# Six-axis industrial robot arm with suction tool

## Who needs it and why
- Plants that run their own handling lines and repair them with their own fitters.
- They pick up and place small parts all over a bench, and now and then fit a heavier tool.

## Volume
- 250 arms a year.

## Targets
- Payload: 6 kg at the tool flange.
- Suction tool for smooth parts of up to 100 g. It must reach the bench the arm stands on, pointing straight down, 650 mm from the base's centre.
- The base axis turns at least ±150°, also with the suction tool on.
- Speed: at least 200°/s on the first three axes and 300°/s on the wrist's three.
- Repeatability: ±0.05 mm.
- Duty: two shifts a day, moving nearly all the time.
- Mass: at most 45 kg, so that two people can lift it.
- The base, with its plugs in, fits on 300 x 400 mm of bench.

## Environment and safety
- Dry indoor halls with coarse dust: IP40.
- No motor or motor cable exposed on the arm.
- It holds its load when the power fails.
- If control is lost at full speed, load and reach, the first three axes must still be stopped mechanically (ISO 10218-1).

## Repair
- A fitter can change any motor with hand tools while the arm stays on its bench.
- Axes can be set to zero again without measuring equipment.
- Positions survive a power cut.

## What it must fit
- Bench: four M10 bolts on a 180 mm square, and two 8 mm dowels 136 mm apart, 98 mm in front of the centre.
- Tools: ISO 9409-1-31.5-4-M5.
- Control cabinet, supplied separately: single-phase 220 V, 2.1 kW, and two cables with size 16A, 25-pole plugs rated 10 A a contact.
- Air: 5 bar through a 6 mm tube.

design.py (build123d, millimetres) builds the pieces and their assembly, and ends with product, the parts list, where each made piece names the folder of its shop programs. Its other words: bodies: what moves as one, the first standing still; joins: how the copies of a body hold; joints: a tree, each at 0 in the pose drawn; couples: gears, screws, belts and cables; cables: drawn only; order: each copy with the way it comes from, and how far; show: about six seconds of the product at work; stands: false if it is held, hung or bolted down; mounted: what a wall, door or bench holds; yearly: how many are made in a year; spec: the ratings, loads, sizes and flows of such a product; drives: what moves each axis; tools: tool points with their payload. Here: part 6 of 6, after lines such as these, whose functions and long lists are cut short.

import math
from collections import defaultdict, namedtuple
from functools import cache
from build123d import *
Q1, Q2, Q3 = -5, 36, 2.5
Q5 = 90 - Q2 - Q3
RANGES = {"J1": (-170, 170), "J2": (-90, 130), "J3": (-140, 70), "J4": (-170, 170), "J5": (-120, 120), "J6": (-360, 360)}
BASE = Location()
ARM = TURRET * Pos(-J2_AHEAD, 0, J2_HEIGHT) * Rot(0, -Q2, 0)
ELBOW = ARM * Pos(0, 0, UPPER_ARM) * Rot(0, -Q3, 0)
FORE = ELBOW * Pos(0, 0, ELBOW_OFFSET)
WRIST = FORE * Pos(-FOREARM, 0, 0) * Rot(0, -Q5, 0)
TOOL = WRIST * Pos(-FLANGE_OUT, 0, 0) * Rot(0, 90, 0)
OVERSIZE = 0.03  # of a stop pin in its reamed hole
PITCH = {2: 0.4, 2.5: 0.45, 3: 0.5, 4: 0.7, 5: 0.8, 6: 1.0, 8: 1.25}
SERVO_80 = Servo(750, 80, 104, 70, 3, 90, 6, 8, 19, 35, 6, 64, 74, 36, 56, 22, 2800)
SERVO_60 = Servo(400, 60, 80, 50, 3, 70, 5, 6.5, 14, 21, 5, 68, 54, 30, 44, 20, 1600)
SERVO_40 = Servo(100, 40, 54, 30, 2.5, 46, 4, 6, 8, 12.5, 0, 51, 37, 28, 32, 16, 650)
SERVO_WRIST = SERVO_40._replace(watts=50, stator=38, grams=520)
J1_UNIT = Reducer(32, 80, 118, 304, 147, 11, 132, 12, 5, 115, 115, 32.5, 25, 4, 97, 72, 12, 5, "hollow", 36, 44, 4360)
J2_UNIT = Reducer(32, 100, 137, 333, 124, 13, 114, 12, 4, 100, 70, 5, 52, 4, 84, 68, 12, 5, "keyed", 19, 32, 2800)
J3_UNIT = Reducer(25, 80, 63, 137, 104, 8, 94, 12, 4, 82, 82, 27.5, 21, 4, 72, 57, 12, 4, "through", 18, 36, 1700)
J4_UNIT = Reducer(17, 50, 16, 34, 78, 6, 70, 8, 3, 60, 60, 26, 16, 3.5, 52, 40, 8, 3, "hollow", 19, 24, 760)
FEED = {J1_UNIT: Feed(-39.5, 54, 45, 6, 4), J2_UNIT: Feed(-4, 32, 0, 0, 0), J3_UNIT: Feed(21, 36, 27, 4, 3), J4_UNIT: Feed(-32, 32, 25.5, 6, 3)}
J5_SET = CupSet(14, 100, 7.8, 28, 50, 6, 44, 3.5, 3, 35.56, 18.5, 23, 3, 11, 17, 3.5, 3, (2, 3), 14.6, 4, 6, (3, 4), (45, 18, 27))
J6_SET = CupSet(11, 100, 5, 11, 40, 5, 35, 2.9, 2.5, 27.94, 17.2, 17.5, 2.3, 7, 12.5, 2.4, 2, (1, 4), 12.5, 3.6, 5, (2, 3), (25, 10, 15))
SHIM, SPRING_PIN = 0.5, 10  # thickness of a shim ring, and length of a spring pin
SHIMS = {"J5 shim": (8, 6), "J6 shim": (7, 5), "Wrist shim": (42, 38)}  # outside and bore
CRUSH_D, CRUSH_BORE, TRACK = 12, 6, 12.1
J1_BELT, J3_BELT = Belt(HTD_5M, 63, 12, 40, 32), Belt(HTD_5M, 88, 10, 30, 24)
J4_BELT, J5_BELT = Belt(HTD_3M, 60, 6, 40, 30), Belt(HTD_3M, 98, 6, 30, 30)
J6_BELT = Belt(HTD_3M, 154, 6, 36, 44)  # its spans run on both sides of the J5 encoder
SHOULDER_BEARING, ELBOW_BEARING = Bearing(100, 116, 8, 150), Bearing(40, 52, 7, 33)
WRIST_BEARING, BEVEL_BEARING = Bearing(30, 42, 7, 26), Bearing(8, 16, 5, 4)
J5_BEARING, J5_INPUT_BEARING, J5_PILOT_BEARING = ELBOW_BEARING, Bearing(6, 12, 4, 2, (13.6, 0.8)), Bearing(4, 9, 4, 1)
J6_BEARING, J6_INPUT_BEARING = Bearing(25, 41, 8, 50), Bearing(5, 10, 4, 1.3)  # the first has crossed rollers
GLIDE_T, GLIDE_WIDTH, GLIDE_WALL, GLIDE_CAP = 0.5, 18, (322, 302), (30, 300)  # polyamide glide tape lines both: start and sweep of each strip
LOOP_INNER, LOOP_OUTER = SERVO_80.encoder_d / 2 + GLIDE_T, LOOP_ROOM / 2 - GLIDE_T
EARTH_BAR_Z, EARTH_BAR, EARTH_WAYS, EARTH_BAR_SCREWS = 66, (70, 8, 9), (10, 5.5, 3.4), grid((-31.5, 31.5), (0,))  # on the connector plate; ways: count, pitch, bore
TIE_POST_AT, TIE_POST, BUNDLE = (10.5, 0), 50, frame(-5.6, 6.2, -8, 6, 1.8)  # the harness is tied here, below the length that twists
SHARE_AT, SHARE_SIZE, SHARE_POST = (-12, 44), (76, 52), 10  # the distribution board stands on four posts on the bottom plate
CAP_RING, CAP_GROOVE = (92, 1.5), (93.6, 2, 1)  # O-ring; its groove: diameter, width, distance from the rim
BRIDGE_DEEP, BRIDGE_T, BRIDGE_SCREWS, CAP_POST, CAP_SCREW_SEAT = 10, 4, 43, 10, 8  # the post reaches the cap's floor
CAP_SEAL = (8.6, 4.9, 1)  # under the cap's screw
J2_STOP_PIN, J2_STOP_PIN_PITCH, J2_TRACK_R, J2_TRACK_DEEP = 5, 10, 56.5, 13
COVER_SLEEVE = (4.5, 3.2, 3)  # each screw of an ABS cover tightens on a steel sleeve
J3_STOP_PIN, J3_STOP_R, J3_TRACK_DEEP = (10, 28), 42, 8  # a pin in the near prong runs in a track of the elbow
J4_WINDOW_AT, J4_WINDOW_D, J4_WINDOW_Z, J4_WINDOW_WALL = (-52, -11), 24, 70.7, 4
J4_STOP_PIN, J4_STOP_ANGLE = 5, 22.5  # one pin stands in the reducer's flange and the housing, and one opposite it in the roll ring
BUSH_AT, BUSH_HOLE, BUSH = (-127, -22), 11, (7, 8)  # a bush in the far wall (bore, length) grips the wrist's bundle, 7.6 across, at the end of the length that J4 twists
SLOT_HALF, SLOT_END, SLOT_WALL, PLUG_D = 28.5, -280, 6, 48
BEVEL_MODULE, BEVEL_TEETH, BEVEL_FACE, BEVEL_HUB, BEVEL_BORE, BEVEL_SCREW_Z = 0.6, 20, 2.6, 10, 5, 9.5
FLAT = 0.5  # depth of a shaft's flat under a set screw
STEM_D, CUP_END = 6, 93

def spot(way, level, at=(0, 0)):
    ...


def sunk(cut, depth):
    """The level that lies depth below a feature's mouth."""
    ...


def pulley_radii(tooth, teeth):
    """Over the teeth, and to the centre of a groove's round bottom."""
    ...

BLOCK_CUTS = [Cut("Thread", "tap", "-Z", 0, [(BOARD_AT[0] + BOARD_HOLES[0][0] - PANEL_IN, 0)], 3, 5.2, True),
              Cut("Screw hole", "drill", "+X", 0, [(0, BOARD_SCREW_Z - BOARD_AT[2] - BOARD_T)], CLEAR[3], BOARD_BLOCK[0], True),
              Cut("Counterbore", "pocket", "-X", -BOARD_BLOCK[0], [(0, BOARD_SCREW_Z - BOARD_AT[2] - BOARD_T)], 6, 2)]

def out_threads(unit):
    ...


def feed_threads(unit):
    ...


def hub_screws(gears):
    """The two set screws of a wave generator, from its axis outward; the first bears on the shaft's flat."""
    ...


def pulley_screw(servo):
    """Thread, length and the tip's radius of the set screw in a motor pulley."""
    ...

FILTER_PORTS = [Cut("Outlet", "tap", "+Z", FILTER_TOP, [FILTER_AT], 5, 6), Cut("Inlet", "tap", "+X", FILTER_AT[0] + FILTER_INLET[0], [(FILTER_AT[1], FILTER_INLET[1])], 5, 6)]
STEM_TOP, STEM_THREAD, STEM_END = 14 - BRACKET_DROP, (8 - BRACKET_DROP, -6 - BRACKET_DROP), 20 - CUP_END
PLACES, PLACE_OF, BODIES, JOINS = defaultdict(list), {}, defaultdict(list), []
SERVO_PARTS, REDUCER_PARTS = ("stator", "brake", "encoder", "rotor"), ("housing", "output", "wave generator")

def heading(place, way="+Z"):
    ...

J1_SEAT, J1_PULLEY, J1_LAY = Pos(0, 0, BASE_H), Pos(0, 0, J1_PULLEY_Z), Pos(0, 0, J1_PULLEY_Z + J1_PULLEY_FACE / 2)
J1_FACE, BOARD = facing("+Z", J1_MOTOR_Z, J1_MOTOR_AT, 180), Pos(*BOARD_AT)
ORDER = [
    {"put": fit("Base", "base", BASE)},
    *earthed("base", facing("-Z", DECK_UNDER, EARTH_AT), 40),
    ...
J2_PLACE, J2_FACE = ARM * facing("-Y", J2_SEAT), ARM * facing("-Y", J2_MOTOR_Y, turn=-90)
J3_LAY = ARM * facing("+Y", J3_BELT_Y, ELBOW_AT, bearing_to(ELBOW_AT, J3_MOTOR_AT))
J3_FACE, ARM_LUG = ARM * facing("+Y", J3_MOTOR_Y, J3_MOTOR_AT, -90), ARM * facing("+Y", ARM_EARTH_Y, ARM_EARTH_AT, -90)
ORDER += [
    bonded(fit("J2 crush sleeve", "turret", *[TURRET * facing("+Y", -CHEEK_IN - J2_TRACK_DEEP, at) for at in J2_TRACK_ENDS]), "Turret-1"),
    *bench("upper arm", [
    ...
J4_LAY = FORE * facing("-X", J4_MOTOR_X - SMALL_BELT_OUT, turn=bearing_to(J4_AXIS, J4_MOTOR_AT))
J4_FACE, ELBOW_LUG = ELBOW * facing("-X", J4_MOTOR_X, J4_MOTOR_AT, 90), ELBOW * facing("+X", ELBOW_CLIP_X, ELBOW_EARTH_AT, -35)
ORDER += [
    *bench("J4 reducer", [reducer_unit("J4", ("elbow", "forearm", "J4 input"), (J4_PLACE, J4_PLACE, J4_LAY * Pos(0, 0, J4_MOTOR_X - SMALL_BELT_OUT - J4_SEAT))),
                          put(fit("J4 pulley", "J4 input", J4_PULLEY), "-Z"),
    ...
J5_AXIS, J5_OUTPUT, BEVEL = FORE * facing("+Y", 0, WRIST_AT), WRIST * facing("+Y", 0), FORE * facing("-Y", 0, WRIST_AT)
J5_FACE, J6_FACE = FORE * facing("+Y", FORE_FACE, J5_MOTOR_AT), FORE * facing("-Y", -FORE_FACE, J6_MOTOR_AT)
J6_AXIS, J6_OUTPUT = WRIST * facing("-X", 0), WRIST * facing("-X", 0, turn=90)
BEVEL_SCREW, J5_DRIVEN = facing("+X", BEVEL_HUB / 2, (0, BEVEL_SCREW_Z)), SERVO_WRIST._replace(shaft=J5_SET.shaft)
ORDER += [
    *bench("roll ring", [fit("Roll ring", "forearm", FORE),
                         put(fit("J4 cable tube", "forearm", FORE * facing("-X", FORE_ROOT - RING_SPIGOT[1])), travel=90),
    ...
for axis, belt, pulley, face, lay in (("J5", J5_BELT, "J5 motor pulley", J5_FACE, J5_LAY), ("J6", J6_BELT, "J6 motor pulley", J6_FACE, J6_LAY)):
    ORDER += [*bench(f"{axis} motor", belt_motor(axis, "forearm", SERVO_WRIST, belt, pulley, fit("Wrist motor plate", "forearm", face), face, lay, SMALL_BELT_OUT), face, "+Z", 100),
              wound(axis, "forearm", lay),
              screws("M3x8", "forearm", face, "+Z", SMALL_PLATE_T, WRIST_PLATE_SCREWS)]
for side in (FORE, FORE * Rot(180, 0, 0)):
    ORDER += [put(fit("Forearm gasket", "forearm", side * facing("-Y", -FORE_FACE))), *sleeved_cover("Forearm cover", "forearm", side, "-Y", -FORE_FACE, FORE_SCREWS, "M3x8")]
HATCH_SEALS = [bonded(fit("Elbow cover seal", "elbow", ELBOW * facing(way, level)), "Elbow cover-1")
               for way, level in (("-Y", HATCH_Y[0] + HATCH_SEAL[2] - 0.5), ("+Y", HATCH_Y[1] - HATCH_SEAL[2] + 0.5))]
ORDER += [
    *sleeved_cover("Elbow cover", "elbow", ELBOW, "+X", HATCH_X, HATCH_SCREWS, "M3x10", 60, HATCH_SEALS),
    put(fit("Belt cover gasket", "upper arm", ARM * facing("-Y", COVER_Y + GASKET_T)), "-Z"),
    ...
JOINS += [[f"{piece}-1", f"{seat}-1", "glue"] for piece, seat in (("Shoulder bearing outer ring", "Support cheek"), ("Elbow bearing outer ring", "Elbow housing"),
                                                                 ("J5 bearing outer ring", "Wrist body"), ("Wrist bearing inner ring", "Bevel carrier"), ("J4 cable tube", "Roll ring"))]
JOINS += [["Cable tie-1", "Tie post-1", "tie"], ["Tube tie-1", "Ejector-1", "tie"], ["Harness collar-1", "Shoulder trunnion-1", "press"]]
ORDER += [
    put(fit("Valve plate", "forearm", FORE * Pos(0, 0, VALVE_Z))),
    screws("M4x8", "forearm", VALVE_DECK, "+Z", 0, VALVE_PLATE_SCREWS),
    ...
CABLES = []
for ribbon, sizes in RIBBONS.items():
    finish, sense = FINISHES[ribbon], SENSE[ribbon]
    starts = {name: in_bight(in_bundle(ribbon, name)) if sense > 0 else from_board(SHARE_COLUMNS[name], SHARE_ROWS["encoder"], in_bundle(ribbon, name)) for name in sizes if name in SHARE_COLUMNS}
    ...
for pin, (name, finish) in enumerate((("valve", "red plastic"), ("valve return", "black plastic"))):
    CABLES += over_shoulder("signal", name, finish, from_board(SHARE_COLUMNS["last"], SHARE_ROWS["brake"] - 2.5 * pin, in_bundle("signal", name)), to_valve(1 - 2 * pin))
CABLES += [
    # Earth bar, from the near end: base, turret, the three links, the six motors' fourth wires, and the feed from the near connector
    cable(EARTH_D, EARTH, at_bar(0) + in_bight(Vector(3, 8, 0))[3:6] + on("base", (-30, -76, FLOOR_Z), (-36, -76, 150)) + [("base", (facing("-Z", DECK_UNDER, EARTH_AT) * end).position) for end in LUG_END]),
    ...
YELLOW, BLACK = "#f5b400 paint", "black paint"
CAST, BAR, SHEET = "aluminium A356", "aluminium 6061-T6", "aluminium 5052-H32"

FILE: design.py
MADE = {"Base": (CAST, YELLOW), "Turret": (CAST, BLACK), "Support cheek": (CAST, BLACK), "Upper arm": (CAST, YELLOW), "Elbow housing": (CAST, YELLOW), "Forearm": (CAST, YELLOW),
        "Roll ring": (BAR, YELLOW), "Wrist body": (BAR, BLACK), "Elbow cap": (BAR, YELLOW), "Shoulder cap": (BAR, BLACK),
        "Belt cover": ("ABS", YELLOW), "Elbow cover": ("ABS", YELLOW), "Forearm cover": ("ABS", YELLOW),
        "J1 pulley": (BAR, "aluminium"), "J3 pulley": (BAR, "aluminium"), "J4 pulley": (BAR, "aluminium"),
        "J1 stop post": ("alloy steel 42CrMo4", "blackened steel"), "J1 stop finger": ("alloy steel 42CrMo4", "blackened steel"),
        "J5 housing": ("steel C45", "steel"), "J5 clamp ring": ("steel C45", "steel"), "J5 input shaft": ("steel C45", "steel"), "J5 cover": (BAR, "aluminium"),
        "J6 input shaft": ("steel C45", "steel"), "J6 clamp ring": ("steel C45", "steel"), "J6 spacer": ("steel C45", "steel"),
        "J6 input sleeve": (BAR, "aluminium"), "J6 spigot ring": (BAR, "aluminium"), "Wrist nose": (BAR, BLACK),
        "J1 cable tube": ("acetal (POM)", "white plastic"), "J4 cable tube": (BAR, "aluminium"), "Stop block": ("acetal (POM)", "white plastic"),
        "Shoulder trunnion": (BAR, "aluminium"), "Elbow drive hub": (BAR, "aluminium"), "Elbow trunnion": (BAR, "aluminium"), "Bevel carrier": (BAR, "aluminium"), "Wrist bearing cap": (BAR, "aluminium"),
        "J2 stop": ("steel C45", "blackened steel"), "Bevel shaft": ("steel C45", "steel"), "Tool flange": ("steel C45", "blackened steel"),
        "Bottom plate": ("mild steel S235", "zinc steel"), "Connector plate": ("mild steel S235", YELLOW), "Connector gasket": ("rubber NBR", "black rubber"), "Turret lid": (SHEET, BLACK),
        "Cap bridge": ("mild steel S235", "zinc steel"), "J1 motor plate": ("mild steel S235", "zinc steel"), "J3 motor plate": ("mild steel S235", "zinc steel"),
        "J4 motor plate": ("mild steel S235", "zinc steel"), "Wrist motor plate": ("mild steel S235", "zinc steel"), "Valve plate": (SHEET, YELLOW),
        "Belt cover gasket": ("rubber NBR", "black rubber"), "Forearm gasket": ("rubber NBR", "black rubber"), "Harness collar": ("rubber NBR", "black rubber"), "Elbow cover seal": ("foam", "black rubber"),
        "Tool bracket": ("structural steel S355", "zinc steel"), "Battery board": ("FR4", "green plastic"), "Distribution board": ("FR4", "green plastic")}
PIECES = {name: {"folder": "cap" if name in ("Elbow cap", "Shoulder cap") else name.lower().replace(" ", "_"), "material": material, "finish": finish} for name, (material, finish) in MADE.items()}


def thread(d, start, end, male=False):
    return {"male": male, "d": d, "pitch": PITCH[d], "from": list(start), "to": list(end)}


def threads(cut):
    return [thread(cut.d, spot(cut.way, cut.level, at), spot(cut.way, sunk(cut, cut.depth), at)) for at in cut.at]


def buy(name, sold_as, material, finish, grams, tapped=()):
    PIECES[name] = {"bought": sold_as, "material": material, "finish": finish, "grams": round(grams, 1), **({"threads": list(tapped)} if tapped else {})}


# Cap screws are class 12.9. Screws are set in removable thread-locker, but those of the ABS covers go in dry
for name in PLACES:
    kind, _, size = name.rpartition(" ")
    if kind in (standards := {"Cap screw": "ISO4762", "Button screw": "ISO7380", "Set screw": "ISO4026", "Dowel": "ISO2338"}):
        PIECES[name] = {"bought": f"{standards[kind]} {size}"}
PIECES["Stem nut"] = {"bought": "ISO4035 M6"}
PIECES["Cap O-ring"] = {"bought": f"ORING {CAP_RING[0]}x{CAP_RING[1]}"}
for servo in (SERVO_80, SERVO_60, SERVO_40, SERVO_WRIST):
    for part, share, finish in zip(SERVO_PARTS, (0.58, 0.2, 0.05, 0.17), (BLACK, "blackened steel", "dark red plastic", "steel")):
        buy(f"Servo {servo.watts} W {part}", f"AC servo motor {servo.square} mm 220 V {servo.watts} W with 24 V brake, thermal protector and 17-bit absolute encoder that reports it, with plugs", "steel", finish, servo.grams * share)
UNITS = {"J1": J1_UNIT, "J2": J2_UNIT, "J3": J3_UNIT, "J4": J4_UNIT}
SETS = {"J5": J5_SET, "J6": J6_SET}
for axis, unit in UNITS.items():
    sold_as = f"strain wave reducer size {unit.size} ratio {unit.ratio}, {unit.feed} input on its own bearings, sealed, with crossed-roller output bearing" + " and Oldham coupling" * (unit.feed == "keyed")
    shares = (0.67, 0.16, 0.17) if unit.depth > 5 else (0.53, 0.23, 0.24)
    buy(f"{axis} reducer housing", sold_as, "steel", "blackened steel", unit.grams * shares[0])
    buy(f"{axis} reducer output", sold_as, "steel", "steel", unit.grams * shares[1], threads(out_threads(unit)))
    buy(f"{axis} reducer wave generator", sold_as, "steel", "steel", unit.grams * shares[2], threads(feed_threads(unit)) if FEED[unit].count else ())
for axis, gears in SETS.items():
    sold_as = f"strain wave reducer, cup component set size {gears.size} ratio {gears.ratio}, rated {gears.rated} N m, peak {gears.peak} N m"
    tapped = [thread(gears.set_screw[0], *[(seat * Pos(0, 0, d / 2)).position for d in (gears.hub, gears.shaft - 2 * FLAT)]) for seat in hub_screws(gears)]
    for part, grams in zip(("circular spline", "flexspline", "wave generator"), gears.grams):
        buy(f"{axis} reducer {part}", sold_as, "steel", "steel", grams, tapped * (part == "wave generator"))
for name, bearing in (("Shoulder", SHOULDER_BEARING), ("Elbow", ELBOW_BEARING), ("Wrist", WRIST_BEARING), ("Bevel", BEVEL_BEARING), ("J5", J5_BEARING),
                      ("J5 pilot", J5_PILOT_BEARING), ("J5 input", J5_INPUT_BEARING), ("J6", J6_BEARING), ("J6 input", J6_INPUT_BEARING)):
    kind = "crossed-roller" if bearing is J6_BEARING else "flanged ball" if bearing.flange else "thin-section ball" if bearing.bore > 6 else "miniature ball"
    for side, share in (("outer", 0.6), ("inner", 0.4)):
        buy(f"{name} bearing {side} ring", f"sealed {kind} bearing {bearing.bore} x {bearing.od} x {bearing.width}", "steel", "steel", bearing.grams * share)
BELTS = {"J1": J1_BELT, "J3": J3_BELT, "J4": J4_BELT, "J5": J5_BELT, "J6": J6_BELT}
for axis, belt in BELTS.items():
    length = belt.teeth * belt.tooth.pitch
    buy(f"{axis} belt", f"timing belt HTD {length}-{belt.tooth.pitch}M-{belt.width}", "rubber", "black rubber", length * belt.width * belt.tooth.pitch * 0.0008)
for name, belt, teeth, servo, grams in (("J1 motor pulley", J1_BELT, J1_BELT.driver, SERVO_80, 65), ("J3 motor pulley", J3_BELT, J3_BELT.driver, SERVO_60, 32),
                                        ("J4 motor pulley", J4_BELT, J4_BELT.driver, SERVO_40, 12), ("J5 motor pulley", J5_BELT, J5_BELT.driver, SERVO_WRIST, 12),
                                        ("J5 pulley", J5_BELT, J5_BELT.driven, J5_DRIVEN, 12), ("J6 motor pulley", J6_BELT, J6_BELT.driver, SERVO_WRIST, 27),
                                        ("J6 pulley", J6_BELT, J6_BELT.driven, SERVO_WRIST, 18)):
    d, _, tip = pulley_screw(servo)
    buy(name, f"timing pulley HTD {belt.tooth.pitch}M, {teeth} teeth, bore {servo.shaft}" + ", one flange" * (belt is J4_BELT), "aluminium", "aluminium", grams,
        [thread(d, (pulley_radii(belt.tooth, teeth)[0], 0, 0), (tip, 0, 0))])
buy("Mitre gear", f"mitre bevel gear module {BEVEL_MODULE}, {BEVEL_TEETH} teeth, hardened", "steel", "steel", 4, [thread(3, (BEVEL_HUB / 2, 0, BEVEL_SCREW_Z), (BEVEL_BORE / 2, 0, BEVEL_SCREW_Z))])
for name, length in (("J2 crush sleeve", J2_TRACK_DEEP), ("J3 crush sleeve", J3_TRACK_DEEP)):
    buy(name, f"spacer sleeve {CRUSH_D} x {CRUSH_BORE} x {length}, annealed mild steel", "steel", "zinc steel", 0.67 * length)
for name, radius, (_, sweep) in (("Wall glide tape", LOOP_OUTER, GLIDE_WALL), ("Encoder glide tape", LOOP_INNER, GLIDE_CAP)):
    buy(name, f"self-adhesive polyamide glide tape {GLIDE_WIDTH} x {GLIDE_T}", "PA6", "white plastic", 0.0012 * GLIDE_WIDTH * GLIDE_T * radius * math.radians(sweep))
for gears in SETS.values():
    buy(f"Spring pin {gears.boss_hole}x{SPRING_PIN}", f"slotted spring pin {gears.boss_hole} x {SPRING_PIN}", "spring steel", "blackened steel", 0.04 * gears.boss_hole ** 2)
for name, (od, bore) in SHIMS.items():
    buy(name, f"shim ring {bore} x {od} x {SHIM}", "steel", "steel", 0.0031 * (od ** 2 - bore ** 2))
for d, length, grams in ((*J3_STOP_PIN, 16), (J4_STOP_PIN, 12, 1.8), (J4_STOP_PIN, 20, 3)):
    buy(f"Stop pin {d}x{length}", f"hardened oversize dowel pin {d + OVERSIZE:g} x {length}, steel" + ", with a thread to draw it" * (d > J4_STOP_PIN), "hardened steel, 60 HRC", "ground steel", grams)
buy("Cover sleeve", "compression limiter {} x {} x {}".format(*COVER_SLEEVE), "steel", "zinc steel", 0.2)
buy("Bonded seal", "bonded seal M4, {} x {} x {}, steel ring with NBR lip".format(*CAP_SEAL), "steel", "zinc steel", 0.3)
buy("Shim ring", "shim ring 8 x 10 x 1", "steel", "steel", 0.2)
buy("Harness clamp", "split cable clamp block", "rubber NBR", "black rubber", 10)
buy("Harness clip", "rubber-lined P-clip 8 mm", "steel", "zinc steel", 4)
buy("Clamp bush", f"split cable bush {BUSH[0]} x {BUSH_HOLE}", "rubber NBR", "black rubber", 1)
buy("Earth bar", f"earth bar, {EARTH_WAYS[0]} ways of 0.25 to 4 mm2, a screw to each", "brass", "brass", 40)
buy("Board post", f"hexagon standoff M3 x {SHARE_POST}", "brass", "brass", 1.6, [thread(3, (0, 0, SHARE_POST), (0, 0, 0))])
buy("Lead grommet", "sleeve grommet 2 x 6", "rubber NBR", "black rubber", 0.5)
buy("Cable tie", "cable tie 4.8", "PA6", "white plastic", 1)
buy("Tube tie", "cable tie 2.5", "PA6", "white plastic", 0.3)
buy("Tie post", f"hexagon standoff M4 x {TIE_POST}", "brass", "brass", 13, [thread(4, (0, 0, TIE_POST), (0, 0, 0))])
buy("Blanking plug", f"blanking plug {PLUG_D}", "TPE", "black plastic", 5)
buy("Window plug", f"blanking plug {J4_WINDOW_D}", "TPE", "#f5b400 plastic", 2)
buy("Cap post", f"hexagon standoff M4 x {CAP_POST}, male and female", "brass", "brass", 4, [thread(4, (0, 0, 0), (0, 0, -4), True), thread(4, (0, 0, CAP_POST), (0, 0, 3))])

buy("Board block", "right-angle board mounting block M3", "aluminium", "aluminium", 2, threads(BLOCK_CUTS[0]))
buy("Earth lug", "ring terminal M5, 1.5 mm2, with toothed washer", "copper", "tin", 1.5)
for name, grams in (("Bulkhead socket", 95), ("Cable hood", 130)):
    buy(name, "heavy-duty connector set size 16A, 25-pole crimp insert with two earth contacts, 250 V 10 A a contact, keyed, with locking lever", "aluminium", "grey paint", grams)
buy("Filter regulator", "miniature air filter regulator, M5 ports", "aluminium", "aluminium", 50, [tapped for port in FILTER_PORTS for tapped in threads(port)])
for name, tube in (("Inlet fitting", 6), ("Outlet fitting", 4)):
    buy(name, f"straight push-in fitting M5 to {tube} mm tube, with sealing ring", "brass", "chrome", 4, [thread(5, (0, 0, 0), (0, 0, -4), True)])
buy("Solenoid valve", "3/2 solenoid valve, normally open, 24 V 1 W, 4 mm push-in", "plastic", "dark grey plastic", 18)
buy("Ejector", "vacuum ejector, nozzle 0.5, 4 mm push-in", "aluminium", "#2f8fd0 paint", 15)
buy("Tube clip", "P-clip 6 mm", "steel", "zinc steel", 3)
buy("Suction stem", "spring-loaded suction stem M6", "brass", "chrome", 8, [thread(STEM_D, (0, 0, STEM_THREAD[0]), (0, 0, STEM_THREAD[1]), True)])
buy("Suction cup", "bellows suction cup 15 mm", "silicone", "#d8c8a0 plastic", 1.5)


def hinge(name, on, moves, place, way, posed=None):
    joint = {"name": name, "type": "hinge", "on": on, "moves": moves, "at": list(place.position), "axis": heading(place, way)}
    return joint if posed is None else {**joint, "range": [end - posed for end in RANGES[name]]}


def inner(name, on, place, way="+Z"):
    return hinge(name, on, name, place, way)


def reduced(axis, body, ratio, moving="output"):
    return {"follows": body, "drive": axis, "ratio": ratio, "between": [f"{axis} reducer wave generator-1", f"{axis} reducer {moving}-1"], "unit": True}


def carried(piece, body):
    return next(copy for copy in BODIES[body] if piece in copy)


def belted(axis, driven):
    return {"follows": f"{axis} rotor", "drive": driven, "between": [carried("pulley", f"{axis} rotor"), carried("pulley", driven)], "belt": f"{axis} belt-1"}


def drive(axis, servo, number, rated, speed):
    return {"joint": axis, "by": [f"Servo {servo.watts} W {part}-{number}" for part in ("stator", "rotor")], "rated": rated, "peak": (UNITS | SETS)[axis].peak, "speed": speed, "brake": True}


product = {
    "name": "Six-axis industrial robot arm, 6 kg",
    "yearly": 250,
    "pieces": PIECES,
    "bodies": dict(BODIES),
    "joins": JOINS,
    "joints": [hinge("J1", "base", "turret", BASE, "+Z", Q1), hinge("J2", "turret", "upper arm", ARM, "-Y", Q2), hinge("J3", "upper arm", "elbow", ELBOW, "-Y", Q3),
               hinge("J4", "elbow", "forearm", FORE, "-X", 0), hinge("J5", "forearm", "wrist", WRIST, "-Y", Q5), hinge("J6", "wrist", "flange", WRIST, "-X", 0),
               inner("J1 input", "base", J1_LAY), inner("J1 rotor", "base", J1_FACE), inner("J2 rotor", "upper arm", J2_FACE),
               inner("J3 input", "upper arm", J3_LAY, "-Z"), inner("J3 rotor", "upper arm", J3_FACE, "-Z"), inner("J4 input", "elbow", J4_LAY), inner("J4 rotor", "elbow", J4_FACE),
               inner("J5 input", "forearm", J5_AXIS, "-Z"), inner("J5 rotor", "forearm", J5_FACE, "-Z"),
               inner("J6 input", "wrist", J6_AXIS), inner("bevel shaft", "wrist", BEVEL), inner("J6 rotor", "forearm", J6_FACE)],
    "couples": [reduced("J1", "J1 input", -J1_UNIT.ratio), belted("J1", "J1 input"),
                reduced("J2", "J2 rotor", J2_UNIT.ratio),
                reduced("J3", "J3 input", J3_UNIT.ratio + 1, "housing"), belted("J3", "J3 input"),
                reduced("J4", "J4 input", -J4_UNIT.ratio), belted("J4", "J4 input"),
                reduced("J5", "J5 input", -J5_SET.ratio, "flexspline"), belted("J5", "J5 input"),
                reduced("J6", "J6 input", -J6_SET.ratio, "flexspline"), {"follows": "bevel shaft", "drive": "J6 input", "ratio": -1, "between": ["Mitre gear-1", "Mitre gear-2"]}, belted("J6", "bevel shaft")],
    # Rated: the lower of the reducer's rating and 70 % of the motor's torque through its gearing. Peak: the reducer's limit.
    "drives": [drive("J1", SERVO_80, 1, 118, 270), drive("J2", SERVO_80, 2, 137, 240), drive("J3", SERVO_60, 1, 63, 270),
               drive("J4", SERVO_40, 1, 14, 400), drive("J5", SERVO_WRIST, 1, J5_SET.rated, 360), {**drive("J6", SERVO_WRIST, 2, J6_SET.rated, 440), "with": "J5"}],
    "tools": [{"on": "Tool flange-1", "at": list(TOOL.position), "payload_kg": 6}],
    # Supply, all from the cabinet through the two connectors at the base; it holds the fuses, and its stop circuit cuts the drives and drops the brakes.
    #   servo bus, 220 V three-phase PWM: drivers 1 and 2 (750 W, 4.2 A, 13 A for under a second), 3 (400 W, 2.6 A, 8 A peak), 4 (100 W, 1 A, 3 A peak), 5 and 6 (50 W, 0.6 A, 2 A peak),
    #     each by its own bundle of ETFE wires (4 x 0.75 mm2 for J1 to J3, 4 x 0.25 mm2 for J4 to J6, and a brake pair)
    #   near connector, 24 of 25 contacts: the 18 phases; each of J1 and J2 has two contacts, 20 A
    #   far connector, 23 of 25 contacts: six RS-485 pairs, 5 V and 0 V, six brake outputs, the valve's output, and two for the 24 V return; the screens end on its earth contacts
    #   earth: one 2.5 mm2 wire from the near connector to the earth bar, which has a clamp for each conductor: 1.5 mm2 to the base's lug, 1.5 mm2 to the turret's,
    #     1.5 mm2 to those of upper arm, elbow and forearm (2.6 m, 0.035 ohm, through no plug), and the fourth wire of each bundle to its motor.
    #     The connector plate carries the bar; the support cheek is bonded to the turret by their bare joint face and four screws. Wrist and flange hold nothing electric
    #   24 V, 3 A: six brakes (0.5 A on J1 and J2, 0.3 A on the others) by the pair in each bundle, and the solenoid valve (0.05 A) by its own two wires;
    #     each has its own keyed plug on the distribution board, where their returns meet
    #   5 V, 1 A: six encoders (0.15 A each), each from its own keyed plug on the distribution board by a screened cable of three pairs: supply, battery, RS-485.
    #     Each reports its motor's thermal protector with its position, and the driver trips on it
    #   3.6 V, 0.3 mA: two lithium cells behind the connector plate keep the encoders' turn counts, through diodes, 100 ohms and the distribution board.
    #     They are changed one at a time, with the cabinet off
    #   air, 5 bar: 6 mm blue tube, inlet fitting, filter regulator, outlet fitting, 4 mm tube, solenoid valve, ejector, suction stem
    "cables": CABLES,
    "order": ORDER,
    # The air tubes hang outside; the blue one slides in its clip and draws on the slack that hangs to the bench
    "show": [{"move": {"J2": -30, "J3": 10, "J5": 20}, "seconds": 1},
             {"move": {"J1": 100, "J4": 40, "J5": -30, "J6": 60}, "seconds": 1.4},
             {"move": {"J2": 12, "J3": -22, "J4": 0, "J5": 10, "J6": 90}, "seconds": 1.2},
             {"move": {"J1": -75, "J2": -36, "J3": -20, "J5": 56, "J6": -90}, "seconds": 1.6},
             {"move": {"J1": 0, "J2": 0, "J3": 0, "J5": 0, "J6": 0}, "seconds": 1.2}],
    "spec": {"grams": 35000, "volts": 220, "watts": 2100, "ip": 40,
             "flows": [{"of": "air", "bar": 0.6, "in": list((TOOL * Pos(0, 0, 1 - CUP_END)).position), "out": list((TOOL * Pos(0, 0, STEM_TOP - 1)).position), "bore": 1.5}]},
    # Four M10 bolts and two dowels hold the foot to its bench; they belong to the bench and are left out
    "stands": False,
    "mounted": ["Base-1"]}
